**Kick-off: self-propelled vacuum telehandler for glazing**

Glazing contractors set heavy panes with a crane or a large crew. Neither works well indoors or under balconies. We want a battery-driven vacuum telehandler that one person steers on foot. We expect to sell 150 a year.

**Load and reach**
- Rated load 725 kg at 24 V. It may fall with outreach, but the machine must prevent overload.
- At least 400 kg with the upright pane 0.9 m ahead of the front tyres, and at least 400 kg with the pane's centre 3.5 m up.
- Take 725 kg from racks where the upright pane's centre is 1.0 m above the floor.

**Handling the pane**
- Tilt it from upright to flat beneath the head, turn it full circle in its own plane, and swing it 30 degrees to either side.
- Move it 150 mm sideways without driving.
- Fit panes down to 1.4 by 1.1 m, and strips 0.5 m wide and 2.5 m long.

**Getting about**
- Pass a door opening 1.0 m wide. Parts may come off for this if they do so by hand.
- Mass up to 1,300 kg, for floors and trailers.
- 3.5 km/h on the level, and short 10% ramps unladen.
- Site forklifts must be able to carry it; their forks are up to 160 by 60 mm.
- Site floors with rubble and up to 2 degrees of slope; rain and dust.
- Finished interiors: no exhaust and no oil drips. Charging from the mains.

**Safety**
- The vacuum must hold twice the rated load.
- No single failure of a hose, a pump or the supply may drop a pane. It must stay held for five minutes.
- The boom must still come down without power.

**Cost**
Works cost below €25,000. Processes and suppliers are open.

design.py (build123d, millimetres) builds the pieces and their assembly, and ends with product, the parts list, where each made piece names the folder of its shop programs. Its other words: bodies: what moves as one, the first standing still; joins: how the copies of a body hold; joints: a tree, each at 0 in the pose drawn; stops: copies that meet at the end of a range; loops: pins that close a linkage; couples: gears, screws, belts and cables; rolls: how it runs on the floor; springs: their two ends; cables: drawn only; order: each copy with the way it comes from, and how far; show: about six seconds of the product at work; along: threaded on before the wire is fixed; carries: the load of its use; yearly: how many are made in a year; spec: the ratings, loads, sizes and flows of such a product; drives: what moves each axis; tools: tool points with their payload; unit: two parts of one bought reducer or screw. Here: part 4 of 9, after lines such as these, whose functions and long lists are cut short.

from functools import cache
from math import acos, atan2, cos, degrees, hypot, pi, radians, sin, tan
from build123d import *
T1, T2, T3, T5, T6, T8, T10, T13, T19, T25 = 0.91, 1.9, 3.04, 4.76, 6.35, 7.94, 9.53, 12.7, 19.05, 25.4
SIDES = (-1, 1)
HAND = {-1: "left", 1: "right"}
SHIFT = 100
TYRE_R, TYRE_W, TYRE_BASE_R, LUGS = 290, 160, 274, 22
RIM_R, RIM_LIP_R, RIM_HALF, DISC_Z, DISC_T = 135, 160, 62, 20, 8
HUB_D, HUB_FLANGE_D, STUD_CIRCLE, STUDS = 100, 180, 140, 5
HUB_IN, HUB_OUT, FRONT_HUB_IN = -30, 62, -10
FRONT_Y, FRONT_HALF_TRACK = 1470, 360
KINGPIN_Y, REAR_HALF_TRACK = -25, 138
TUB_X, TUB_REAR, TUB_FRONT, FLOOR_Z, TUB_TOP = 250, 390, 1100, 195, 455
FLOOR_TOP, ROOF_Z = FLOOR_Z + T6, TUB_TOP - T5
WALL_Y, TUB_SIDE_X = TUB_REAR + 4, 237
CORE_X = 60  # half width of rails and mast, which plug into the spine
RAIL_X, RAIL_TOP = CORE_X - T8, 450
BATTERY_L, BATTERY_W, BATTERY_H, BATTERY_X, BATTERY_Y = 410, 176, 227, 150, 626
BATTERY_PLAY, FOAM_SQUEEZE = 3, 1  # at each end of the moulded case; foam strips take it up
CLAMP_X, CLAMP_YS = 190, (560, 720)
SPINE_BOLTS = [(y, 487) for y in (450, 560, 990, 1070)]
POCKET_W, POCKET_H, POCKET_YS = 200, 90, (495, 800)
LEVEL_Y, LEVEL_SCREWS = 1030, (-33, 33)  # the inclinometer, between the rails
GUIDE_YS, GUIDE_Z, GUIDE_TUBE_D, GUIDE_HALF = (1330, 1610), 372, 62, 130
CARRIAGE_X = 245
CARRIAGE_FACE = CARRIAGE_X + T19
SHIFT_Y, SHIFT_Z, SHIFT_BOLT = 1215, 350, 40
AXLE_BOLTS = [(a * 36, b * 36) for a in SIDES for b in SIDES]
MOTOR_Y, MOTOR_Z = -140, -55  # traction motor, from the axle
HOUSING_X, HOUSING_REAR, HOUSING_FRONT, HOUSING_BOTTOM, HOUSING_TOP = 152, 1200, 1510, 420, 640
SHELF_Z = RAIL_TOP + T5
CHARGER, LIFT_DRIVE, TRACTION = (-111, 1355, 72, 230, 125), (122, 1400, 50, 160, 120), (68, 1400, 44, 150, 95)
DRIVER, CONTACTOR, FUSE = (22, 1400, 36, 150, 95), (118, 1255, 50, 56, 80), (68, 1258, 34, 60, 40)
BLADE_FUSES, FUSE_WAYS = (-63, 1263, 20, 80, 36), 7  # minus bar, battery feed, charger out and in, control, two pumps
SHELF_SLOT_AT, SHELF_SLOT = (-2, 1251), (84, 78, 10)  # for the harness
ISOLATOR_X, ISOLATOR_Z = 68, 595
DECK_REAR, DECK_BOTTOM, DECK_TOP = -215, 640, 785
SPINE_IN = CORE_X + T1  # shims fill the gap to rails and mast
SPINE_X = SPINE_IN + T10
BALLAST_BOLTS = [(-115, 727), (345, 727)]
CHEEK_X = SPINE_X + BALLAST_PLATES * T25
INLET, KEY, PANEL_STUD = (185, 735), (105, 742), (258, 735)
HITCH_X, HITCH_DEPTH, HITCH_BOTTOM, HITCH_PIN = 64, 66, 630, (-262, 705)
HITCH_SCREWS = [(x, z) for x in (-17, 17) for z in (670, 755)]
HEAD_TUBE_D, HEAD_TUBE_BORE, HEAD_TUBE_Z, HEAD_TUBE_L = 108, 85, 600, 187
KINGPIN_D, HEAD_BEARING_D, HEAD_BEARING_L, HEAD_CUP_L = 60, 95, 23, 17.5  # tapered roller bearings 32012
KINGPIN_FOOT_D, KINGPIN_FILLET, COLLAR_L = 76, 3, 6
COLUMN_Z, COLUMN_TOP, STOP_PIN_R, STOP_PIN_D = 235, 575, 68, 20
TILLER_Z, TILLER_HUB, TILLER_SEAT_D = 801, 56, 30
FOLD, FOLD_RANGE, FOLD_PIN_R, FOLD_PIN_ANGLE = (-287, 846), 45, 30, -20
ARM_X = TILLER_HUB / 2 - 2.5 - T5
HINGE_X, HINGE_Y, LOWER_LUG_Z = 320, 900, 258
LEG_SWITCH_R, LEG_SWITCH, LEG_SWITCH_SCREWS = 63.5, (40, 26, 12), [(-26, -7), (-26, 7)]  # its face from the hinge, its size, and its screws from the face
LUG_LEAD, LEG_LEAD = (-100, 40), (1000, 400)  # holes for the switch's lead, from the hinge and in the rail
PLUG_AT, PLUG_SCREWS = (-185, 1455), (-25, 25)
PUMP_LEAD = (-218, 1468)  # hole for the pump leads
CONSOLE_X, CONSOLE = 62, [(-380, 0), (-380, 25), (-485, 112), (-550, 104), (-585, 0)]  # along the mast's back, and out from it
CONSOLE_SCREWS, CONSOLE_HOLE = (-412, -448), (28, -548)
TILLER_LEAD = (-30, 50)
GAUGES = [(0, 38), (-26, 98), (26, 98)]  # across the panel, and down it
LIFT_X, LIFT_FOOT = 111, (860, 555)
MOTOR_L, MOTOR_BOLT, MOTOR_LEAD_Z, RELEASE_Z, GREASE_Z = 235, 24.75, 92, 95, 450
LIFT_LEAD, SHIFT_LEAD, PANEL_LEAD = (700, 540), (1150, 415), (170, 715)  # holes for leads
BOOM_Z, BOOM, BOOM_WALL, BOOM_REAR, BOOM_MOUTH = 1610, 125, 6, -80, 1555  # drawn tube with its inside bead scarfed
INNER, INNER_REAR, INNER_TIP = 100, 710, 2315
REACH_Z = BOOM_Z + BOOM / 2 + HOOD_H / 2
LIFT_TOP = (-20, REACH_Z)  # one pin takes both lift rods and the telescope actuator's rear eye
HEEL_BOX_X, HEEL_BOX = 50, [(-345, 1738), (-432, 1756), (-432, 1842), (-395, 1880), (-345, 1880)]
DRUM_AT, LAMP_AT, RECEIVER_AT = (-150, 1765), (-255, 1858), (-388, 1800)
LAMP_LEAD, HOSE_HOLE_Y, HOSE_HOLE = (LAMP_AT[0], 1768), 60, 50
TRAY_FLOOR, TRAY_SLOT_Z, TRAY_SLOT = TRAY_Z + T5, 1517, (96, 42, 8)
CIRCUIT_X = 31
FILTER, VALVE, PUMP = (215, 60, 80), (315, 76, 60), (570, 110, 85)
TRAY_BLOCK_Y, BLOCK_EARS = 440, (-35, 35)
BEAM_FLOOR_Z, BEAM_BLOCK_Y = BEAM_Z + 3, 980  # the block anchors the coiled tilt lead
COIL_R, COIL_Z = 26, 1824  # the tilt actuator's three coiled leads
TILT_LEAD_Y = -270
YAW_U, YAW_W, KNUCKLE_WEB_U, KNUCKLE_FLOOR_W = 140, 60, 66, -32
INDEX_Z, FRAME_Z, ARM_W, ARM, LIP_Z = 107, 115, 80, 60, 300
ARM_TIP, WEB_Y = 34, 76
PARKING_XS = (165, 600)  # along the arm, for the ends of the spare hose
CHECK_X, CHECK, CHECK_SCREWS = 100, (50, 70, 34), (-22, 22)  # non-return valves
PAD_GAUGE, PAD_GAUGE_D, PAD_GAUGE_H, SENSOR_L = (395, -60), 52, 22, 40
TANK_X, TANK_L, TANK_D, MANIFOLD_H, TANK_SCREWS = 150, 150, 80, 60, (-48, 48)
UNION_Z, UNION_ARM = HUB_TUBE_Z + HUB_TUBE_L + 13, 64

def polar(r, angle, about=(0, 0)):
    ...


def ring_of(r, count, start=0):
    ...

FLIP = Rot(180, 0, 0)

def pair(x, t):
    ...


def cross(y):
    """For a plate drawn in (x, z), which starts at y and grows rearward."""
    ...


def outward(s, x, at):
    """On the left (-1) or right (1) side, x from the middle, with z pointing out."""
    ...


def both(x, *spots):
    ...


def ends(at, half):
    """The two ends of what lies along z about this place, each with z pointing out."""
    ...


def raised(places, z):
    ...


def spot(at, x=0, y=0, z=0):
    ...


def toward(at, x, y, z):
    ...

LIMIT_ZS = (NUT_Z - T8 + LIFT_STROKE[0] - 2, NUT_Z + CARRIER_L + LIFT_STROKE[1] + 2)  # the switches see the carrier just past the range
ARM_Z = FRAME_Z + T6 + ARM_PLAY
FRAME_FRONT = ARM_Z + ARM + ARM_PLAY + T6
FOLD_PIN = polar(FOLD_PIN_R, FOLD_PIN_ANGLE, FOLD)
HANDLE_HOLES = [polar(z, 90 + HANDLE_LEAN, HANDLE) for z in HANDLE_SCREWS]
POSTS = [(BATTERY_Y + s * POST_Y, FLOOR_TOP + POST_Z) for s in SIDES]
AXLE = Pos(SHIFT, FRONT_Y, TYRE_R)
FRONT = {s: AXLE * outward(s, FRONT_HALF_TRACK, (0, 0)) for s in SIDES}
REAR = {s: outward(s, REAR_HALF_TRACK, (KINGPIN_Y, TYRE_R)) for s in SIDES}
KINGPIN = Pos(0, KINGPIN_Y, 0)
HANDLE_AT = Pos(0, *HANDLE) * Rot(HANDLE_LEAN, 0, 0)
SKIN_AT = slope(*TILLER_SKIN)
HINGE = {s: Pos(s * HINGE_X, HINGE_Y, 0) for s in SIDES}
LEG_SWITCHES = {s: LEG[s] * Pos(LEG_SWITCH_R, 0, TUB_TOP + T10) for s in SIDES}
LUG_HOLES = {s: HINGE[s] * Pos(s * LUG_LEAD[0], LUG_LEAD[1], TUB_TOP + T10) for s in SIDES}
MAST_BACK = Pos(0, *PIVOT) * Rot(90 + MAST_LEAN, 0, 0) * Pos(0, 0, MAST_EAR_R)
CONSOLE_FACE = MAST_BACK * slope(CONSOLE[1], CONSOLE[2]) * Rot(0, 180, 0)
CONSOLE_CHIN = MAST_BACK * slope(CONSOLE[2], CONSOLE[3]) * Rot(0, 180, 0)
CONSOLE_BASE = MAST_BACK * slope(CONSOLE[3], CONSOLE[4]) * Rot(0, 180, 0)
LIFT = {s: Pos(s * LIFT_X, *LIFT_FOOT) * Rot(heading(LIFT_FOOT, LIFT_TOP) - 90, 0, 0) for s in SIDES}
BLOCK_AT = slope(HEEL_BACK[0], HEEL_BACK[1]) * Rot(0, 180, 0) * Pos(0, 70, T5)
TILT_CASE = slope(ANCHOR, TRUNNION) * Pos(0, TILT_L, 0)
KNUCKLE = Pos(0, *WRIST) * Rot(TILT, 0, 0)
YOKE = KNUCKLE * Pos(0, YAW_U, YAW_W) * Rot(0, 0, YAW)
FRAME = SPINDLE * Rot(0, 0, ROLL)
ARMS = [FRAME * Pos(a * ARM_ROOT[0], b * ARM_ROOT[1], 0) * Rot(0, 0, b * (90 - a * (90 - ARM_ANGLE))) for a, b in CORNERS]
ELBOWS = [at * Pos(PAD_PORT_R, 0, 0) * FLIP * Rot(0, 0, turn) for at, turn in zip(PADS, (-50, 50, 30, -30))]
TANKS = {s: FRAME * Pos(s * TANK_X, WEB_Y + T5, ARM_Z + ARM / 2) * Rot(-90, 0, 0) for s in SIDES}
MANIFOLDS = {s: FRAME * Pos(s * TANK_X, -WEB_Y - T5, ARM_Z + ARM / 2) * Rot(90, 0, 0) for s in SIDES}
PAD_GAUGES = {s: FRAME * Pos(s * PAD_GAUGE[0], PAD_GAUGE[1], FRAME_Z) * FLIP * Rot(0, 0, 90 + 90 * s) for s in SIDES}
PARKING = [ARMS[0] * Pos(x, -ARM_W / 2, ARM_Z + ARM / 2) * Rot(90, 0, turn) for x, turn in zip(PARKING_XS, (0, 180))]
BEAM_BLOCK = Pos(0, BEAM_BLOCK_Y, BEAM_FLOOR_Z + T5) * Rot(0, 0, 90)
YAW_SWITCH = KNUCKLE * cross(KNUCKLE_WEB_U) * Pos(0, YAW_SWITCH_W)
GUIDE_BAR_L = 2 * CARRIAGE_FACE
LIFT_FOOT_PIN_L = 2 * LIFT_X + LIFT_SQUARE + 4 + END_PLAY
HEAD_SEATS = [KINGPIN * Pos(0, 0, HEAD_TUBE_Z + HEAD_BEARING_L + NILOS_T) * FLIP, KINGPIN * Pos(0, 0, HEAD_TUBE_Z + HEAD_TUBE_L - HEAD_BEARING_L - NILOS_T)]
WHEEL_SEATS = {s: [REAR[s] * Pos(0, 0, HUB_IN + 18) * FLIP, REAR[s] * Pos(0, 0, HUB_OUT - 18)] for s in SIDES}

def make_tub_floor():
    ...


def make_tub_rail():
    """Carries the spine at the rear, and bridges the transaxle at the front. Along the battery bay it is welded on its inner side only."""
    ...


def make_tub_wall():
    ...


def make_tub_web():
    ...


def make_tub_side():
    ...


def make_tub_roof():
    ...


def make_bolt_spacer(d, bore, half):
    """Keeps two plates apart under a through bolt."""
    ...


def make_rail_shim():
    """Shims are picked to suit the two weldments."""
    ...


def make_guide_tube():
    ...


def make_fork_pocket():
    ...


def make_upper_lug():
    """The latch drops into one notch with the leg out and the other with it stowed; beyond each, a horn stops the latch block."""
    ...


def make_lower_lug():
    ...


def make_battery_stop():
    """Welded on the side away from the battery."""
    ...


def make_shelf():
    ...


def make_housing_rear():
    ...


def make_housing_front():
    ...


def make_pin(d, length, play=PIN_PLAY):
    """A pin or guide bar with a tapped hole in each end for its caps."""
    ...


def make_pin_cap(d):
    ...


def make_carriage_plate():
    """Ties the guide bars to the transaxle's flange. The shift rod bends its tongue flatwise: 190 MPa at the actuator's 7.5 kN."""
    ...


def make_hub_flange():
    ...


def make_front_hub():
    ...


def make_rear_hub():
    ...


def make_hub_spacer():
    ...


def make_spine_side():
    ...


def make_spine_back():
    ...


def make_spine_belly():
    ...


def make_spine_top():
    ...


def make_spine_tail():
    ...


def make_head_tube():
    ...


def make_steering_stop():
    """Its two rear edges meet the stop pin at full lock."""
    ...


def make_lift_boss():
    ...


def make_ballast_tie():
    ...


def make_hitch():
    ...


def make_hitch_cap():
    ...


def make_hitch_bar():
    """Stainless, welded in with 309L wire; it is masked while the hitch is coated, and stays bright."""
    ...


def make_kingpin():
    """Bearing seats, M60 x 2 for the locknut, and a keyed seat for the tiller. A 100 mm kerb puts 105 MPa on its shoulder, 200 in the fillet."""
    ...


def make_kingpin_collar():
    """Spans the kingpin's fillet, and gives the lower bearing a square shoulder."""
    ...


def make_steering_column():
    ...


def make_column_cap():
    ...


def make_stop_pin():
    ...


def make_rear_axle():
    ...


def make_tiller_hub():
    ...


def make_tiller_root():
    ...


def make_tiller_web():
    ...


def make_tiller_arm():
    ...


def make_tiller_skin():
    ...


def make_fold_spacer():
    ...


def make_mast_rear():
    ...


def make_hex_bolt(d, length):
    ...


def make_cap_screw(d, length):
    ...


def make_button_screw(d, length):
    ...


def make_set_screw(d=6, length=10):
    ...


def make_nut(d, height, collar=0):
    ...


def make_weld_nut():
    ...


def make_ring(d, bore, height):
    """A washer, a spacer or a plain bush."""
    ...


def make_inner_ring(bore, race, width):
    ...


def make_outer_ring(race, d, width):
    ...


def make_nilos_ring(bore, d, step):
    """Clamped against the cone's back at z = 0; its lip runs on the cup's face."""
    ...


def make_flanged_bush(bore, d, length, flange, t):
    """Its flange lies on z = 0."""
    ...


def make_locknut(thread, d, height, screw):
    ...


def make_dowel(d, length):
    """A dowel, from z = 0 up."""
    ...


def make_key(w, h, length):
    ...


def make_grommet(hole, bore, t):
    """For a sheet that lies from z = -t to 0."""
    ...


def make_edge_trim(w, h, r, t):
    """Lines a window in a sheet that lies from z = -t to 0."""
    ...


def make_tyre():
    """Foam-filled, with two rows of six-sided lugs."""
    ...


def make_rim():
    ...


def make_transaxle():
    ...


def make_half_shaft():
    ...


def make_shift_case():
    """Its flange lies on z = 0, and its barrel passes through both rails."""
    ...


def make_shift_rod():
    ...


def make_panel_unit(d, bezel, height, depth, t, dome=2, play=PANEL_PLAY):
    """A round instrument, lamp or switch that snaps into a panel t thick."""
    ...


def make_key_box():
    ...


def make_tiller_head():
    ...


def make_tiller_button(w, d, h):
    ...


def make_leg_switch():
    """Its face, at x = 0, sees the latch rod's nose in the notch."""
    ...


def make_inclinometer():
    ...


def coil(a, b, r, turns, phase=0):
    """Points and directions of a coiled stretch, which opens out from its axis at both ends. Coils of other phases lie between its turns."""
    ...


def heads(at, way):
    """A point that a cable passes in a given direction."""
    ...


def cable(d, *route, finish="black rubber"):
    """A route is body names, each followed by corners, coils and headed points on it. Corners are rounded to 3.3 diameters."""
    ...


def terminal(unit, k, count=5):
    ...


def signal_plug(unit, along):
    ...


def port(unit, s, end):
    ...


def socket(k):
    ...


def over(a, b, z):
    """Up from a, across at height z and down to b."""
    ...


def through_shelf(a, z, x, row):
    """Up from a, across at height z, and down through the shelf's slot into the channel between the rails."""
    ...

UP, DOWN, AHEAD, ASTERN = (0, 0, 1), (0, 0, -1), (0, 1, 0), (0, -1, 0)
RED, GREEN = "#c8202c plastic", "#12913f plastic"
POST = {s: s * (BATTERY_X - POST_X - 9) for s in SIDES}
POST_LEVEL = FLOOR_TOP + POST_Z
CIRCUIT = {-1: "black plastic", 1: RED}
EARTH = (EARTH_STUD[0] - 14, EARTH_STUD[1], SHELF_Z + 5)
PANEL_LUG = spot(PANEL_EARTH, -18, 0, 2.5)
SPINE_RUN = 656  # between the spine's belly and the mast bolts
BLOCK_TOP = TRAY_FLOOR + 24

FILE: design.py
def lift_leads(s):
    """Power and signal cables from the drive to one lift motor, and its two limit switches' leads to the motor's plug."""
    at, body, x = LIFT[s], f"{HAND[s]} lift case", s * LIFT_X
    leads = []
    for d, start, top, lane, dy, dz, z in ((13, terminal(LIFT_DRIVE, 3 + (s > 0)), 626, 30, -4, -2, -3), (6, signal_plug(LIFT_DRIVE, 30 + 10 * s), 600, 19, 5, 5, 8)):
        hole = (LIFT_LEAD[0] + dy, LIFT_LEAD[1] + dz)
        inside = [*through_shelf(start, top, s * lane, 0), (s * lane, 820, 432), (s * (lane - 7), *hole), (x, *hole)]
        leads.append(cable(d, "chassis", *inside, body, spot(at, 0, -80, MOTOR_LEAD_Z + z), spot(at, 0, -28, MOTOR_LEAD_Z + z)))
    for e, z in zip(SIDES, LIMIT_ZS):
        way = [(0, -59, z), (0, -78, z), (15 * e, -78, z - 35), (26 * e, -38, z - 90), (26 * e, -38, MOTOR_LEAD_Z + 65), (9 * e, -58, MOTOR_LEAD_Z + 30), (9 * e, -58, MOTOR_LEAD_Z + 3), (9 * e, -26.5, MOTOR_LEAD_Z + 3)]
        leads.append(cable(4, body, *[spot(at, *p) for p in way]))
    return leads


def harness(d, start, x, shift, inset, top):
    """One of the two cables to the boom: from the driver or the board up the mast to the plug, round the drum into the tray, and back through the boom to the heel."""
    plug, block = (PLUG_AT[0], PLUG_AT[1] + shift), TRAY_BLOCK_Y - 10
    mast = [*through_shelf(start, top, x + 20, 1), (x + 20, 1100, 414), (x, 700, 414), (x, 590, SPINE_RUN), (x, 170, SPINE_RUN), (x, 170, 900), (x, *plug), (-CORE_X, *plug)]
    tray = [heads((x - 16, 175, 1508), (0.2, 1, 0)), heads((x, 290, 1508), AHEAD), (x, block, 1508), (x, block, BLOCK_TOP)]
    back = [(x, block + 20, BLOCK_TOP), (x, block + 20, 1526), heads((x, 135, 1524), ASTERN), heads((x, HOSE_HOLE_Y, 1551), (0, -1, 0.9)), heads((x, -15, 1582), ASTERN)]
    return [
        cable(d, "chassis", *mast),
        cable(d, "chassis", heads((-90, PLUG_AT[0] + shift, PLUG_AT[1] + 50), UP), *harness_loop(0, inset), *tray),
        cable(d, "boom", *back, (x, -175, 1582), (x, -205, 1700), spot(BLOCK_AT, -x, -10, 24)),
    ]


def tilt_leads(k):
    """One of three leads that are coiled into each other: along the boom for the telescope's stroke, then along the beam for the actuator's."""
    rear = coil((0, -200, COIL_Z), (0, BEAM_BLOCK_Y - 110, COIL_Z), COIL_R, 14, 120 * k)
    front = coil((0, BEAM_BLOCK_Y + 110, COIL_Z), (0, 1550, COIL_Z), COIL_R, 11, 120 * k)
    x, _, z = rear[0][0]
    riser = [spot(BLOCK_AT, -x, 14, 24), (x, -272, 1709), (x, -272, z)]
    gland = heads(spot(TILT_CASE, front[-1][0].X, TILT_LEAD_Y, -48), toward(TILT_CASE, 0, 0, 1))
    return [
        cable(8, "boom", *riser, rear, "inner boom", heads(spot(BEAM_BLOCK, -28, -1.3 * rear[-1][0].X, 19), AHEAD), finish=GREEN),
        cable(8, "inner boom", heads(spot(BEAM_BLOCK, 28, -1.3 * x, 19), AHEAD), front, "tilt case", gland),
    ]


def harness_loop(off, inset):
    """From the mast's top round the hose drum, down behind the lift rod's sweep, and forward between rod and mast."""
    x, lane, z = off - 90, off / 2 - 73, 1520 - inset
    bow = [((x, -300 + inset, 1710), UP), ((x, -170, 1842 - inset), AHEAD), ((x, -70 - inset, 1745), DOWN), ((x + 4, -92 - inset, 1595), (0.1, -0.05, -1)), ((lane, -15, z), AHEAD)]
    return ["boom", heads((x, -255 + inset, 1600), (0, -0.7, 0.7)), *[heads(*p) for p in bow], heads((lane, 55, z), AHEAD)]


def pump_lead(s):
    """From a pump's own fuse up the mast and round the loop to its relay."""
    x, y, z = 36 + 4 * s, PUMP_LEAD[0], PUMP_LEAD[1] + 3.5 * s
    channel = through_shelf(terminal(BLADE_FUSES, 5 + (s > 0), FUSE_WAYS), 548 + 4 * s, 36, 1 + (s > 0))
    mast = [(x, 700, 424), (x, 590, SPINE_RUN), (x, 180, SPINE_RUN), (x, 180, 900), (-25, y, z), (3 * s - 90, y, z), heads((3 * s - 90, y, z + 40), UP)]
    tray = [heads((s * 20, 185, 1517), AHEAD), (s * 20, TRAY_BLOCK_Y, 1517), (s * 20, TRAY_BLOCK_Y, BLOCK_TOP)]
    return cable(5, "chassis", *channel, (36, 1100, 424), *mast, *harness_loop(3 * s, 0), *tray)


def leg_lead(s):
    """From a leg's switch down through lug and roof, and between the rails to the board."""
    hole, y, z = spot(LUG_HOLES[s]), *LEG_LEAD
    start = heads(spot(LEG_SWITCHES[s], -14, s * LEG_SWITCH[1] / 2, 8), toward(LEG_SWITCHES[s], 0, s, 0))
    lug = [spot(LEG_SWITCHES[s], -14, s * 45, 8), (hole[0] + 30 * s, hole[1] + 20, hole[2] + 20), (*hole[:2], hole[2] + 20), (*hole[:2], z), (s * 110, y, z), (s * 40, y, z)]
    x, y, top = socket(6)
    return cable(4, "chassis", start, *lug, *through_shelf((x + 2 * s, y, top), 574, 30 + 2 * s, 0)[::-1])


def boom_coil(k):
    """The two hoses and the head's lead are coiled into each other."""
    return coil((0, 170, BOOM_Z), (0, 1480, BOOM_Z), 28, 20, 120 * k)


def head_leads():
    """From the tray to the yaw switch, coiled with the hoses; on through the spindle to the slip ring; and from there to each vacuum sensor."""
    tray = [(14, TRAY_BLOCK_Y - 18, BLOCK_TOP), (14, TRAY_BLOCK_Y - 18, 1508), heads((30, 190, 1508), ASTERN), (12, HOSE_HOLE_Y + 14, 1508), (12, HOSE_HOLE_Y + 14, BOOM_Z)]
    plug = spot(YAW_SWITCH, z=27 - T10)
    wrist = [spot(KNUCKLE, 27, 25, YAW_W + 10), spot(KNUCKLE, 25, YAW_U - 40, YAW_W + 10), spot(KNUCKLE, 42, YAW_U + 12, YAW_W + 8), "yoke", spot(YOKE, 7, 55, 0), spot(YOKE, 7, UNION_Z - 12, 0)]
    leads = [
        cable(6, "boom", *tray, boom_coil(0), "inner boom", heads((0, 2150, BOOM_Z + 12), AHEAD), (0, INNER_TIP - 20, BOOM_Z + 12), "knuckle", heads(plug, toward(YAW_SWITCH, 0, 0, -1))),
        cable(5, "knuckle", heads(plug, toward(YAW_SWITCH, 1, 0, 1)), *wrist),
    ]
    for s in SIDES:
        tip, level = CHECK_X + CHECK[0] / 2 + SENSOR_L, FRAME_FRONT + CHECK[2] / 2
        way = [(s * 28, 14, UNION_Z + 15), (s * 50, 14, UNION_Z + 15), (s * 55, 55, level - 6), (s * (tip + 24), 55, level), (s * (tip + 24), 0, level), (s * tip, 0, level)]
        leads.append(cable(4, "pad frame", *[spot(FRAME, *p) for p in way]))
    return leads


def slack(x, y, back, z):
    """A loop that hangs between the rails, so that a battery slides out with its leads on."""
    return [(x, y, POST_LEVEL), (x, y, 240), (back, y + 85, 240), (back, y + 85, z)]


def vacuum_lines(s):
    """One circuit: pump, valve, filter, boom, spindle, rotary union, non-return valve, then the tank and one low pad, and the manifold, its gauge and the opposite high pad."""
    finish, x, w, z = CIRCUIT[s], s * CIRCUIT_X, YAW_W + 5 * s, ARM_Z + ARM / 2
    boom = [port(FILTER, s, -1), (x, port(FILTER, s, -1)[1], 1530), (s * 17, 130, 1522), (s * 17, HOSE_HOLE_Y, 1516), (s * 17, HOSE_HOLE_Y, BOOM_Z), boom_coil(s)]
    wrist = [(28, INNER_TIP - 20, 1600 + 7 * s), "knuckle", spot(KNUCKLE, 32, KNUCKLE_WEB_U - 10, w + 10), spot(KNUCKLE, 35, YAW_U + 12, w + 8), "yoke", spot(YOKE, 0, 55, 5 * s), spot(YOKE, 0, UNION_Z - 12, 5 * s)]
    level, out = FRAME_FRONT + CHECK[2] - 8, toward(FRAME, s, 0, 0)
    lines = [
        cable(8, "boom", *over(port(PUMP, s, -1), port(VALVE, s, 1), 1535), finish=finish),
        cable(8, "boom", *over((s * 47, PUMP[0] - 25, TRAY_FLOOR + PUMP[2]), (s * 47, VALVE[0] + 10, TRAY_FLOOR + VALVE[2]), 1530), finish=finish),  # blow-off
        cable(8, "boom", *over(port(VALVE, s, -1), port(FILTER, s, 1), 1528), finish=finish),
        cable(8, "boom", *boom, "inner boom", heads((10 * s, 2150, BOOM_Z), AHEAD), *wrist, finish=finish),
        cable(8, "pad frame", heads(spot(FRAME, s * 28, 0, UNION_Z + 15), out), heads(spot(FRAME, s * (CHECK_X - CHECK[0] / 2), 0, level), out), finish=finish),
    ]
    for unit, hand, y, k in ((TANKS[s], s, 1, 2 + (s > 0)), (MANIFOLDS[-s], -s, -1, int(s < 0))):
        inlet, outlet = (spot(unit, hand * e * (TANK_L / 2 + 10), 0, 44) for e in SIDES)
        feed = y * (WEB_Y + T5 + 44) + 4.5 * s * (y < 0)
        way = [(s * CHECK_X, y * CHECK[1] / 2, level), (s * CHECK_X, feed, level), (hand * 28, feed, level), (hand * 28, feed, z)]
        lines.append(cable(8, "pad frame", *[spot(FRAME, *p) for p in way], inlet, finish=finish))
        start, end = spot(FRAME, hand * 300, y * (232 + 4 * y), z), spot(ELBOWS[k], 70, 0, 40)
        lines.append(cable(8, "pad frame", heads(outlet, toward(FRAME, hand, 0, 0)), coil(start, end, 27, 14), f"pad {k + 1}", heads(spot(ELBOWS[k], 22, 0, 17), toward(ELBOWS[k], -1, 0, 0)), finish=finish))
    gauge, edge = spot(PAD_GAUGES[-s], PAD_GAUGE_D / 2 + 8, 0, PAD_GAUGE_H / 2), -WEB_Y - T5 - MANIFOLD_H / 2
    way = [(-s * 330, PAD_GAUGE[1], FRAME_Z - 12), (-s * 260, edge, FRAME_Z - 12), (-s * (TANK_X + 62), edge, FRAME_Z - 12), (-s * (TANK_X + 62), edge, ARM_Z + 0.5)]
    return [*lines, cable(4, "pad frame", gauge, *[spot(FRAME, *p) for p in way], finish=finish)]


# Supply rails
#   Mains, 100-240 V 6 A: fused inlet to the sealed charger by one sheathed cable, H07RN-F 3 G 1. The earth goes to a stud on the service panel, and from the charger to one on the shelf.
#     The charger gives 24 V 20 A through a 30 A blade fuse to the main fuse, and to the minus bar.
#   Battery, 24 V from two 130 Ah blocks in series, 25 mm2: main fuse 125 A, then the isolator.
#   Always live, 24 V from the isolator, ahead of the contactor, so that the vacuum holds when the stop button is pressed. Three blade fuses, each with its own lead:
#     5 A for the control board, which passes 1.6 A of its 3 to the contactor coil, valves (2 x 0.35 A), relays, sensors, gauges, lamps and receiver;
#     7.5 A for each pump (2.5 A), by 2 x 1.5 mm2 to its relay in the tray. The board holds a relay open to stop its pump, so a dead board leaves both running.
#   Drives, 24 V 120 A, behind the contactor; travel or one boom axis runs at a time. The key, the stop button and a transistor on the board lie in series with its coil.
# Drivers; each channel's current limit and trip guard its cable
#   Traction controller, 110 A: transaxle motor (50 A rated) by two cores of 25 mm2, and its brake by a lead of its own.
#   Lift drive, 2 x 60 A, limited to 39 A: each lift motor (34 A rated) by 3 x 6 mm2; its brake, Hall sensors and two limit switches by 10 x 0.25 mm2.
#   Actuator driver, 3 x 50 A: side-shift (8 A, limited to 10) by 1.5 mm2; telescope (25 A, limited to 32) and tilt (40 A, limited to 48) by the power harness, 2 x 4 and 2 x 6 mm2.
#     From the heel the tilt has two coiled cores of 10 mm2, which lose 1 V at 40 A, and a third coil of 10 x 0.25 mm2 for its brake, sensor and end switches.
#     The power harness has 16 cores of 0.25 mm2 too, for the brakes, sensors and end switches of both.
#   The signal harness, 12 x 1 mm2, runs from the board's boom socket to the relay coils, valves, head lead, lamp and receiver.
#   Control board, varnished and in a sealed case: CAN bus to the three drivers, the load pin, the inclinometer and the receiver; tiller, console and key inputs;
#     two leg switches, the yaw switch and two vacuum sensors; pump relays, valves and lamps.
#   The radio remote, which works boom and vacuum, is in the operator's hands and isn't drawn.
# Guards
#   The load pin carries both lift actuators, so it reads the boom's moment whether they run or stand braked; the Hall counts give boom angle, stroke and tilt.
#   Beyond the chart, or if its two channels differ, the red lamp and buzzer come on, and only moves that shorten the reach are let through.
#   When it reads a pull, the head is being pressed onto something: lowering, outreach and tilt down stop.
#   Once the pane is tilted past parallel to the boom, tilt and telescope run at a fifth of their speed, and only while the remote's second button is held.
#   Unless both leg switches see their latch home with the leg out, the boom doesn't rise above level; if it is there already, it only comes down.
#     Legs out, the machine stands 13 degrees of side slope with 725 kg at any height, yaw and shift.
#     The feet are set 8 mm over the floor, so side-shift and travel don't drag them; even wound right up, they catch the machine after 3 degrees.
#   With the legs in and the head off straight, the chart is cut to 455 kg and the side-shift, known by its Hall counts, is kept within 25 mm of its middle: 8 degrees.
#     If the head is swung by hand beyond that, 5 degrees are left at the worst; the buzzer sounds, and only moves down and to the middle are let through.
#   Over 3 degrees of slope the inclinometer stops lifting, outreach and side-shift downhill.
#   Above half the chart's moment, or with the boom above level, travel is held to 0.15 m/s: the 21 J of that can't lift the machine over its axle (50 J at the least), even by the brake.
#   Under half, the brake's 3.7 kN m is less than the 4.7 kN m that hold the rear wheels down. The controller's own ramps are 0.5 m/s2.
# Lowering in an emergency
#   Radio dead: the key's sprung third position lowers the boom. Battery flat: the charger alone feeds the drives and pumps for it.
#   No power, or a drive failed: a hex key through the plug in each motor tube eases the holding brake, and the motor's centrifugal brake holds the boom to 1 degree a second.
# Vacuum: each circuit's tank lies with its two pads behind a non-return valve on the pad frame, so they hold if a boom hose, filter or the union fails.
#   Each pad's elbow holds a second such valve, so all four pads hold if a hose on the frame bursts.
#   The pump's blow-off pressure, sent down the same hose, opens both to let go. After a burst, loosening its elbow frees a pad.
#   Vacuum is measured between the two. A pad has at least that, unless its valve sticks shut. A dial gauge on the frame needs no power; a 1-10 V sensor, through the union's slip ring,
#   works the pump, the green lamp, the alarm and the console's gauge. A broken lead reads as no vacuum.
CABLES = [
    # Battery circuit
    cable(10, "chassis", (POST[-1], *POSTS[0]), *slack(-16, POSTS[0][0], 16, POST_LEVEL), (16, *POSTS[0]), (POST[1], *POSTS[0])),
    cable(10, "chassis", (POST[1], *POSTS[1]), *slack(16, POSTS[1][0], -11, 414), *through_shelf(terminal(FUSE, 0, 2), 545, -11, 1)[::-1], finish=RED),
    cable(10, "chassis", (POST[-1], *POSTS[1]), *slack(-18, POSTS[1][0], -23, 396), *through_shelf(terminal(LIFT_DRIVE, 1), 618, -20, 2)[::-1]),
    cable(8, "chassis", heads(terminal(FUSE, 1, 2), UP), heads((ISOLATOR_X - 6, HOUSING_REAR + 40, ISOLATOR_Z - 4), ASTERN), finish=RED),
    cable(8, "chassis", heads((ISOLATOR_X + 6, HOUSING_REAR + 40, ISOLATOR_Z + 4), AHEAD), heads(terminal(CONTACTOR, 1, 2), DOWN), finish=RED),
    cable(10, "chassis", *over(terminal(CONTACTOR, 0, 2), terminal(LIFT_DRIVE, 0), 618), finish=RED),
    *[cable(8, "chassis", *over(terminal(LIFT_DRIVE, k), terminal(unit, k), z), finish=finish) for k, finish in enumerate((RED, "black rubber")) for unit, z in ((TRACTION, 610), (DRIVER, 622))],
    # Charging
    cable(8, "chassis", (22 - CHEEK_X - T5 - T2, *INLET), (-165, *INLET), (-105, 174, 719), (-32, 174, 719), (-32, 174, SPINE_RUN), (-32, 560, SPINE_RUN), (-34, 720, 396), *through_shelf(terminal(CHARGER, 0, 2), 614, -34, 2)[::-1], finish="orange rubber"),
    cable(3, "chassis", EARTH, (*EARTH[:2], SHELF_Z + 25), (EARTH[0], CHARGER[1] - CHARGER[3] / 2, SHELF_Z + 25), finish="green-yellow plastic"),
    cable(3, "chassis", *[heads((23.5 - CHEEK_X - T5 - T2, INLET[0] + y, INLET[1]), AHEAD) for y in (10, 24)], heads(PANEL_LUG, AHEAD), finish="green-yellow plastic"),
    cable(5, "chassis", *over(terminal(CHARGER, 1, 2), terminal(BLADE_FUSES, 3, FUSE_WAYS), 630), finish=RED),
    cable(5, "chassis", *over(terminal(BLADE_FUSES, 2, FUSE_WAYS), terminal(FUSE, 1, 2), 566), finish=RED),
    cable(5, "chassis", *over(terminal(CHARGER, 1, 2), terminal(DRIVER, 1), 604)),
    # Control board
    cable(4, "chassis", heads((ISOLATOR_X, HOUSING_REAR + 40, ISOLATOR_Z + 10), AHEAD), (ISOLATOR_X, HOUSING_REAR + 62, ISOLATOR_Z + 10), (*terminal(BLADE_FUSES, 1, FUSE_WAYS)[:2], 600), terminal(BLADE_FUSES, 1, FUSE_WAYS), finish=RED),
    cable(4, "chassis", *over(terminal(BLADE_FUSES, 4, FUSE_WAYS), socket(0), 535), finish=RED),
    cable(5, "chassis", *over(terminal(DRIVER, 1), terminal(BLADE_FUSES, 0, FUSE_WAYS), 580)),
    cable(4, "chassis", *over(terminal(BLADE_FUSES, 0, FUSE_WAYS), socket(0), 572)),
    cable(4, "chassis", *over(socket(1), (CONTACTOR[0] - 16, CONTACTOR[1], SHELF_Z + CONTACTOR[4]), 566)),
    cable(4, "chassis", *over(socket(4), terminal(DRIVER, 3), 590)),
    *[cable(4, "chassis", *over(terminal(a, ka), terminal(b, kb), 598)) for a, ka, b, kb in ((DRIVER, 3, TRACTION, 3), (TRACTION, 3, LIFT_DRIVE, 2))],
    cable(5, "chassis", *through_shelf(socket(3), 540, -11, 0), (-11, 900, 432), (-20, 720, 432), (-20, 580, SPINE_RUN), (-20, 162, SPINE_RUN), (-20, 162, 712), (-100, 162, 712), (-160, *KEY), (-CHEEK_X - T5 - T2 + 24, *KEY)),
    # Leg switches and inclinometer
    *[leg_lead(s) for s in SIDES],
    cable(5, "chassis", *through_shelf(signal_plug(LIFT_DRIVE, -20), 594, 0, 1), (0, LEVEL_Y + 60, 380), (0, LEVEL_Y, 300), (0, LEVEL_Y, FLOOR_TOP + 26)),
    # Console and tiller
    cable(8, "chassis", *through_shelf(socket(2), 555, 1, 0), (1, 800, 432), (22, 720, 432), (22, 580, SPINE_RUN), (22, 170, SPINE_RUN), (22, 170, 900), spot(MAST_BACK, *CONSOLE_HOLE, -50), spot(MAST_BACK, *CONSOLE_HOLE, 15), spot(MAST_BACK, CONSOLE_X - 30, -525, 48)),
    *[cable(4, "chassis", spot(MAST_BACK, CONSOLE_X - 30, -525, 48), spot(MAST_BACK, 0, -525, 48), spot(CONSOLE_FACE, *at, -45), spot(CONSOLE_FACE, *at, T2 - 24)) for at in GAUGES],
    cable(4, "chassis", spot(MAST_BACK, CONSOLE_X - 30, -525, 48), spot(MAST_BACK, 0, -525, 40), spot(MAST_BACK, 0, -520, 70), spot(CONSOLE_CHIN, -30, 32, -24)),
    cable(7, "chassis", spot(CONSOLE_BASE, *TILLER_LEAD, -30), spot(CONSOLE_BASE, *TILLER_LEAD, 85), (10, -60, 950), "steering", (0, KINGPIN_Y + 10, 885), (0, -215, 862), "tiller", (0, -330, 880), spot(SKIN_AT, 0, 50, -35), spot(SKIN_AT, 0, 50, T5)),
    cable(5, "tiller", spot(SKIN_AT, 4, 50, T5), spot(SKIN_AT, 4, 50, -22), spot(HANDLE_AT, 4, 6, -24), spot(HANDLE_AT, 4, 6, -6)),
    # Travel, side-shift and lift
    *[cable(d, "chassis", *through_shelf(start, 612, x, 2), (x, 1140, 396), (x, 1140, 150), "axle", (SHIFT + at, 1235, 140), (SHIFT + at, *polar(r, 225, (FRONT_Y + MOTOR_Y, TYRE_R + MOTOR_Z))))
      for d, start, x, at, r in ((10, terminal(TRACTION, 2), 2, 70, 60), (10, terminal(TRACTION, 4), 14, 90, 60), (6, signal_plug(TRACTION, 16), 25, 213, 48))],
    cable(7, "chassis", *through_shelf(signal_plug(DRIVER, -16), 586, -34, 1), (-28, *SHIFT_LEAD), (-104, *SHIFT_LEAD), (-104, SHIFT_LEAD[0], SHIFT_Z + 28)),

    *lift_leads(-1),
    *lift_leads(1),
    cable(6, "chassis", *through_shelf(signal_plug(LIFT_DRIVE, 0), 600, 11, 0), (11, 830, 432), (11, LIFT_LEAD[0] + 7, LIFT_LEAD[1] - 3), (LIFT_FOOT_PIN_L / 2 + 11, LIFT_LEAD[0] + 7, LIFT_LEAD[1] - 3),
          heads((LIFT_FOOT_PIN_L / 2 + 11, LIFT_FOOT[0] - 40, LIFT_FOOT[1]), AHEAD)),
    # Power and signal harness, and the pump leads
    *harness(14, terminal(DRIVER, 2), -7, -6.5, 10, 610),
    *harness(12, socket(5), 7, 7, 24, 604),
    *[pump_lead(s) for s in SIDES],
    # Pumps and valves
    *[cable(5, "boom", (s * 22, TRAY_BLOCK_Y + e * 14, BLOCK_TOP), (s * 22, TRAY_BLOCK_Y + e * 14, z), (s * 22, unit[0] - e * (unit[1] / 2 - 2), z)) for s in SIDES for e, unit, z in ((-1, VALVE, 1462), (1, PUMP, 1486))],
    # Heel: telescope, tilt, lamp and receiver
    cable(12, "boom", heads(spot(BLOCK_AT, 20, 4, 24), toward(BLOCK_AT, 0, 0, 1)), heads((-20, -200, REACH_Z), AHEAD), heads((0, LIFT_TOP[0] - 31, REACH_Z), AHEAD)),
    cable(4, "boom", spot(BLOCK_AT, 22, -12, 24), (-40, LAMP_AT[0], 1700), (-40, *LAMP_LEAD), (-94, *LAMP_LEAD), (-84, LAMP_AT[0], 1805), (-84, LAMP_AT[0], LAMP_AT[1] - 18)),
    cable(5, "boom", spot(BLOCK_AT, -20, 12, 24), (20, -275, 1720), (20, -320, RECEIVER_AT[1]), (20, *RECEIVER_AT), (HEEL_BOX_X, *RECEIVER_AT)),
    *[lead for k in range(3) for lead in tilt_leads(k)],
    *head_leads(),
    # Vacuum
    *vacuum_lines(-1),
    *vacuum_lines(1),
    # The long hose that the in-line layout needs is parked on two blind plugs along the upper left arm, and is on neither circuit.
    cable(8, "pad frame", heads(spot(PARKING[0], 22, 0, 17), toward(ARMS[0], 1, 0, 0)), coil(spot(ARMS[0], PARKING_XS[0] + 70, -75, 160), spot(ARMS[0], PARKING_XS[1] - 70, -75, 160), 27, 14), heads(spot(PARKING[1], 22, 0, 17), toward(ARMS[0], 1, 0, 0)), finish=CIRCUIT[-1]),
]

if __name__ == "__main__":
    assembly = Compound(children=[
        # Tub
        Pos(0, 0, FLOOR_Z) * make_tub_floor(),  # Tub floor-1
        *[outward(1, 0, (y, FLOOR_Z - POCKET_H / 2)) * Rot(0, 0, 90) * make_fork_pocket() for y in POCKET_YS],  # Fork pocket
        *[at * make_tub_rail() for at in pair(RAIL_X, T8)],  # Tub rail
        *[outward(1, 0, at) * make_bolt_spacer(32, 18, RAIL_X) for at in SPINE_BOLTS],  # Bolt spacer
        *[outward(1, 0, (y, GUIDE_Z)) * make_guide_tube() for y in GUIDE_YS],  # Guide tube
        *[Pos(s * BATTERY_X, BATTERY_Y + e * (BATTERY_L / 2 + BATTERY_PLAY + 8), FLOOR_TOP) * make_battery_stop() for s in SIDES for e in SIDES],  # Battery stop
        cross(WALL_Y + T6) * make_tub_wall(),  # Tub wall-1
        *[Pos(s * (CORE_X + TUB_SIDE_X) / 2, 0, (FLOOR_TOP + ROOF_Z) / 2) * cross(y) * make_tub_web() for s in SIDES for y in (HINGE_Y + T6 / 2, TUB_FRONT - 4)],  # Tub web
        *[at * make_tub_side() for at in pair(TUB_SIDE_X, T6)],  # Tub side
        Pos(0, 0, TUB_TOP) * Rot(0, 180, 0) * make_tub_roof(),  # Tub roof-1
        *[Pos(-CLAMP_X, y, ROOF_Z) * FLIP * make_weld_nut() for y in CLAMP_YS],  # Weld nut
        Pos(0, 0, ROOF_Z) * make_tub_roof(),  # Tub roof-2
        *[Pos(CLAMP_X, y, ROOF_Z) * FLIP * make_weld_nut() for y in CLAMP_YS],  # Weld nut
        *[at * make_lower_lug() for at in [HINGE[-1] * Pos(0, 0, LOWER_LUG_Z + T10) * Rot(0, 180, 0), HINGE[1] * Pos(0, 0, LOWER_LUG_Z)]],  # Lower lug
        *[at * make_upper_lug() for at in [HINGE[-1] * Pos(0, 0, TUB_TOP + T10) * Rot(0, 180, 0), HINGE[1] * Pos(0, 0, TUB_TOP)]],  # Upper lug
        Pos(0, 0, 0) * make_shelf(),  # Shelf-1
        cross(HOUSING_REAR + T3) * make_housing_rear(),  # Housing rear-1
        cross(HOUSING_FRONT) * make_housing_front(),  # Housing front-1
        *[at * make_flanged_bush(40, 46, 33, 54, 2) for at in both(GUIDE_HALF, *[(y, GUIDE_Z) for y in GUIDE_YS])],  # Bush 40
        Pos(*SHELF_SLOT_AT, SHELF_Z) * make_edge_trim(*SHELF_SLOT, T5),  # Shelf grommet-1
        cross(HOUSING_REAR) * Pos(ISOLATOR_X, ISOLATOR_Z) * make_panel_unit(30, 56, 22, 40, T3, 6),  # Isolator-1
        *[at * make_grommet(24, 16, T8) for at in [*[outward(-s, -RAIL_X, at) for s in SIDES for at in POSTS], outward(-1, CORE_X, SHIFT_LEAD)]],  # Plate grommet
        *[outward(-s, -RAIL_X, LEG_LEAD) * make_grommet(24, 16, T8) for s in SIDES],  # Plate grommet
        *[at * make_grommet(12, 5, T10 + T5) for at in LUG_HOLES.values()],  # Lug grommet
        *[at * make_leg_switch() for at in LEG_SWITCHES.values()],  # Leg switch
        *[at * Pos(*xy, LEG_SWITCH[2]) * make_cap_screw(4, 20) for at in LEG_SWITCHES.values() for xy in LEG_SWITCH_SCREWS],  # Cap screw M4x20
        Pos(0, LEVEL_Y, FLOOR_TOP) * make_inclinometer(),  # Inclinometer-1
        *[Pos(0, LEVEL_Y + y, FLOOR_TOP + 3) * make_cap_screw(5, 10) for y in LEVEL_SCREWS],  # Cap screw M5x10
        # Side-shift and front axle
        outward(-1, CORE_X, (SHIFT_Y, SHIFT_Z)) * make_shift_case(),  # Shift case-1
        outward(1, SHIFT + CARRIAGE_X, (SHIFT_Y, SHIFT_Z)) * make_shift_rod(),  # Shift rod-1
        *[outward(-1, CORE_X + 8, (SHIFT_Y, SHIFT_Z + s * SHIFT_BOLT)) * make_cap_screw(8, 16) for s in SIDES],  # Cap screw M8x16
        *[outward(1, SHIFT, (y, GUIDE_Z)) * make_pin(40, GUIDE_BAR_L) for y in GUIDE_YS],  # Guide bar
        AXLE * make_transaxle(),  # Transaxle-1
        FRONT[-1] * make_half_shaft(),  # Half shaft-1
        FRONT[1] * make_half_shaft(),  # Half shaft-2
        *[Pos(SHIFT, 0, 0) * at * make_carriage_plate() for at in pair(CARRIAGE_X, T19)],  # Carriage plate
        *[AXLE * at * make_hex_bolt(12, 35) for at in both(CARRIAGE_FACE, *AXLE_BOLTS)],  # Bolt M12x35
        outward(1, SHIFT + CARRIAGE_FACE, (SHIFT_Y, SHIFT_Z)) * make_hex_bolt(12, 40),  # Bolt M12x40-1
        *[at * make_pin_cap(52) for at in ends(outward(1, SHIFT, (GUIDE_YS[0], GUIDE_Z)), GUIDE_BAR_L / 2)],  # Large pin cap
        *[at * make_button_screw(10, 20) for at in ends(outward(1, SHIFT, (GUIDE_YS[0], GUIDE_Z)), GUIDE_BAR_L / 2 + T5)],  # Button screw M10x20
        *[at * make_pin_cap(52) for at in ends(outward(1, SHIFT, (GUIDE_YS[1], GUIDE_Z)), GUIDE_BAR_L / 2)],  # Large pin cap
        *[at * make_button_screw(10, 20) for at in ends(outward(1, SHIFT, (GUIDE_YS[1], GUIDE_Z)), GUIDE_BAR_L / 2 + T5)],  # Button screw M10x20
        FRONT[-1] * Pos(15, 0, 25) * make_key(12, 8, 56),  # Hub key-1
        FRONT[-1] * make_front_hub(),  # Front hub-1
        FRONT[-1] * Pos(0, 0, DISC_Z - T10) * make_hub_flange(),  # Hub flange-1
        *[FRONT[-1] * Pos(*at, DISC_Z - T10) * FLIP * make_hex_bolt(12, 30) for at in ring_of(STUD_CIRCLE / 2, STUDS)],  # Wheel stud
        FRONT[-1] * Pos(0, 0, HUB_OUT) * make_pin_cap(52),  # Large pin cap-5
        FRONT[-1] * Pos(0, 0, HUB_OUT + T5) * make_button_screw(10, 20),  # Button screw M10x20-5
        FRONT[-1] * make_rim(),  # Rim-1
        FRONT[-1] * make_tyre(),  # Tyre-1
        *[FRONT[-1] * Pos(*at, DISC_Z + DISC_T) * make_nut(12, 10.8) for at in ring_of(STUD_CIRCLE / 2, STUDS)],  # Wheel nut
        FRONT[1] * Pos(15, 0, 25) * make_key(12, 8, 56),  # Hub key-2
        FRONT[1] * make_front_hub(),  # Front hub-2
        FRONT[1] * Pos(0, 0, DISC_Z - T10) * make_hub_flange(),  # Hub flange-2
        *[FRONT[1] * Pos(*at, DISC_Z - T10) * FLIP * make_hex_bolt(12, 30) for at in ring_of(STUD_CIRCLE / 2, STUDS)],  # Wheel stud
        FRONT[1] * Pos(0, 0, HUB_OUT) * make_pin_cap(52),  # Large pin cap-6
        FRONT[1] * Pos(0, 0, HUB_OUT + T5) * make_button_screw(10, 20),  # Button screw M10x20-6
        FRONT[1] * make_rim(),  # Rim-2
        FRONT[1] * make_tyre(),  # Tyre-2
        *[FRONT[1] * Pos(*at, DISC_Z + DISC_T) * make_nut(12, 10.8) for at in ring_of(STUD_CIRCLE / 2, STUDS)],  # Wheel nut
        # Spine
        *[at * make_rail_shim() for at in pair(CORE_X, T1)],  # Rail shim
        Pos(0, 0, 0) * make_spine_belly(),  # Spine belly-1
        cross(DECK_REAR + T10) * make_spine_tail(),  # Spine tail-1
        KINGPIN * Pos(0, 0, HEAD_TUBE_Z) * make_head_tube(),  # Head tube-1
        KINGPIN * Pos(0, 0, HEAD_TUBE_Z + 4) * make_steering_stop(),  # Steering stop-1
        *[at * make_spine_side() for at in pair(SPINE_IN, T10)],  # Spine side
        *[outward(1, 0, at) * make_ballast_tie() for at in BALLAST_BOLTS],  # Ballast tie
        outward(1, 0, LIFT_FOOT) * make_lift_boss(),  # Lift boss-1
        Pos(0, 0, DECK_TOP - T10) * make_spine_top(),  # Spine top-1
        Pos(0, 0, 0) * make_spine_back(),  # Spine back-1
        *[outward(-1, SPINE_X, at) * make_hex_bolt(16, 160) for at in SPINE_BOLTS],  # Bolt M16x160
        *[outward(1, SPINE_X, at) * make_nut(16, 14.8) for at in SPINE_BOLTS],  # Nut M16
        *[at * make_grommet(30, 24, T10) for at in both(SPINE_X, LIFT_LEAD)],  # Spine grommet
        Pos(0, 0, 0) * make_hitch(),  # Hitch-1
        outward(1, 0, HITCH_PIN) * make_hitch_bar(),  # Hitch bar-1
        Pos(0, 0, DECK_TOP - T6) * make_hitch_cap(),  # Hitch cap-1
        *[cross(DECK_REAR - T6) * Pos(*at) * make_button_screw(10, 16) for at in HITCH_SCREWS],  # Button screw M10x16
        # Steering
        HEAD_SEATS[0] * make_inner_ring(KINGPIN_D, 77, HEAD_BEARING_L),  # Kingpin bearing inner ring-1
        HEAD_SEATS[0] * make_outer_ring(77, HEAD_BEARING_D, HEAD_CUP_L),  # Kingpin bearing outer ring-1
        HEAD_SEATS[1] * make_inner_ring(KINGPIN_D, 77, HEAD_BEARING_L),  # Kingpin bearing inner ring-2
        HEAD_SEATS[1] * make_outer_ring(77, HEAD_BEARING_D, HEAD_CUP_L),  # Kingpin bearing outer ring-2
        *[at * make_nilos_ring(KINGPIN_D, HEAD_BEARING_D - 2, HEAD_BEARING_L - HEAD_CUP_L) for at in raised(HEAD_SEATS, HEAD_BEARING_L)],  # Kingpin seal
        KINGPIN * make_steering_column(),  # Steering column-1
        outward(1, 0, (KINGPIN_Y, TYRE_R)) * make_rear_axle(),  # Rear axle-1
        KINGPIN * Pos(0, 0, COLUMN_TOP) * make_column_cap(),  # Column cap-1
        KINGPIN * Pos(0, 0, COLUMN_TOP) * make_kingpin(),  # Kingpin-1
        KINGPIN * Pos(0, -STOP_PIN_R, COLUMN_TOP) * make_stop_pin(),  # Stop pin-1
        KINGPIN * Pos(0, 0, HEAD_TUBE_Z - COLLAR_L) * make_kingpin_collar(),  # Kingpin collar-1
        KINGPIN * Pos(0, 0, HEAD_TUBE_Z + HEAD_TUBE_L) * make_locknut(KINGPIN_D, 80, 13, True),  # Kingpin nut-1
        KINGPIN * Pos(0, -KINGPIN_D / 2 - 10, HEAD_TUBE_Z + HEAD_TUBE_L + 6.5) * Rot(90, 0, 0) * make_set_screw(),  # Set screw-1
        REAR[-1] * make_rear_hub(),  # Rear hub-1
        REAR[-1] * Pos(0, 0, DISC_Z - T10) * make_hub_flange(),  # Hub flange-3
        *[REAR[-1] * Pos(*at, DISC_Z - T10) * FLIP * make_hex_bolt(12, 30) for at in ring_of(STUD_CIRCLE / 2, STUDS)],  # Wheel stud
        WHEEL_SEATS[-1][0] * make_inner_ring(40, 56, 18),  # Wheel bearing inner ring-1
        WHEEL_SEATS[-1][0] * make_outer_ring(56, 80, 18),  # Wheel bearing outer ring-1
        REAR[-1] * make_hub_spacer(),  # Hub spacer-1
        WHEEL_SEATS[-1][1] * make_inner_ring(40, 56, 18),  # Wheel bearing inner ring-2
        WHEEL_SEATS[-1][1] * make_outer_ring(56, 80, 18),  # Wheel bearing outer ring-2
        REAR[-1] * Pos(0, 0, HUB_OUT) * make_pin_cap(52),  # Large pin cap-7
        REAR[-1] * Pos(0, 0, HUB_OUT + T5) * make_button_screw(10, 20),  # Button screw M10x20-7
        REAR[-1] * make_rim(),  # Rim-3
        REAR[-1] * make_tyre(),  # Tyre-3
        *[REAR[-1] * Pos(*at, DISC_Z + DISC_T) * make_nut(12, 10.8) for at in ring_of(STUD_CIRCLE / 2, STUDS)],  # Wheel nut
        REAR[1] * make_rear_hub(),  # Rear hub-2
        REAR[1] * Pos(0, 0, DISC_Z - T10) * make_hub_flange(),  # Hub flange-4
        *[REAR[1] * Pos(*at, DISC_Z - T10) * FLIP * make_hex_bolt(12, 30) for at in ring_of(STUD_CIRCLE / 2, STUDS)],  # Wheel stud
        WHEEL_SEATS[1][0] * make_inner_ring(40, 56, 18),  # Wheel bearing inner ring-3
        WHEEL_SEATS[1][0] * make_outer_ring(56, 80, 18),  # Wheel bearing outer ring-3
        REAR[1] * make_hub_spacer(),  # Hub spacer-2
        WHEEL_SEATS[1][1] * make_inner_ring(40, 56, 18),  # Wheel bearing inner ring-4
        WHEEL_SEATS[1][1] * make_outer_ring(56, 80, 18),  # Wheel bearing outer ring-4
        REAR[1] * Pos(0, 0, HUB_OUT) * make_pin_cap(52),  # Large pin cap-8
        REAR[1] * Pos(0, 0, HUB_OUT + T5) * make_button_screw(10, 20),  # Button screw M10x20-8
        REAR[1] * make_rim(),  # Rim-4
        REAR[1] * make_tyre(),  # Tyre-4
        *[REAR[1] * Pos(*at, DISC_Z + DISC_T) * make_nut(12, 10.8) for at in ring_of(STUD_CIRCLE / 2, STUDS)],  # Wheel nut
        # Tiller
        KINGPIN * Pos((TILLER_SEAT_D - 0.04) / 2 - 4, 0, TILLER_Z + 24) * make_key(8, 7, 36),  # Tiller key-1
        KINGPIN * Pos(0, 0, TILLER_Z) * make_tiller_hub(),  # Tiller hub-1
        *[at * make_tiller_root() for at in pair(TILLER_HUB / 2, T6)],  # Tiller root
        Pos(0, 0, 840) * make_tiller_web(),  # Tiller web-1
        KINGPIN * Pos(0, 0, TILLER_Z + TILLER_HUB) * make_pin_cap(38),  # Small pin cap-1
        KINGPIN * Pos(0, 0, TILLER_Z + TILLER_HUB + T5) * make_button_screw(10, 20),  # Button screw M10x20-9
        SKIN_AT * make_tiller_skin(),  # Tiller skin-1
        *[at * make_tiller_arm() for at in pair(ARM_X, T5)],  # Tiller arm
        outward(1, 0, FOLD) * make_fold_spacer(),  # Fold spacer-1
        *[at * make_ring(24, 13, 2.5) for at in both(ARM_X + T5, FOLD)],  # Friction washer
        outward(-1, TILLER_HUB / 2 + T6, FOLD) * make_hex_bolt(12, 90),  # Bolt M12x90-1
        outward(1, TILLER_HUB / 2 + T6, FOLD) * make_nut(12, 10.8, 3.6),  # Lock nut M12-1
        outward(1, -35, FOLD_PIN) * make_dowel(8, 70),  # Fold pin-1
        HANDLE_AT * make_tiller_head(),  # Tiller head-1
        HANDLE_AT * Pos(0, 12, 165) * make_tiller_button(58, 26, 32),  # Belly button-1
        HANDLE_AT * Pos(0, -15, 165) * make_tiller_button(46, 24, 20),  # Speed rocker-1
        *[at * make_button_screw(8, 16) for at in both(ARM_X + T5, *HANDLE_HOLES)],  # Button screw M8x16
        SKIN_AT * Pos(0, 0, T5) * make_key_box(),  # Key box-1
        *[SKIN_AT * Pos(0, y, T5 + 11) * make_cap_screw(5, 16) for y in (14, 86)],  # Cap screw M5x16
        # Mast and console
        MAST_BACK * Pos(0, 0, -T6) * make_mast_rear(),  # Mast rear-1
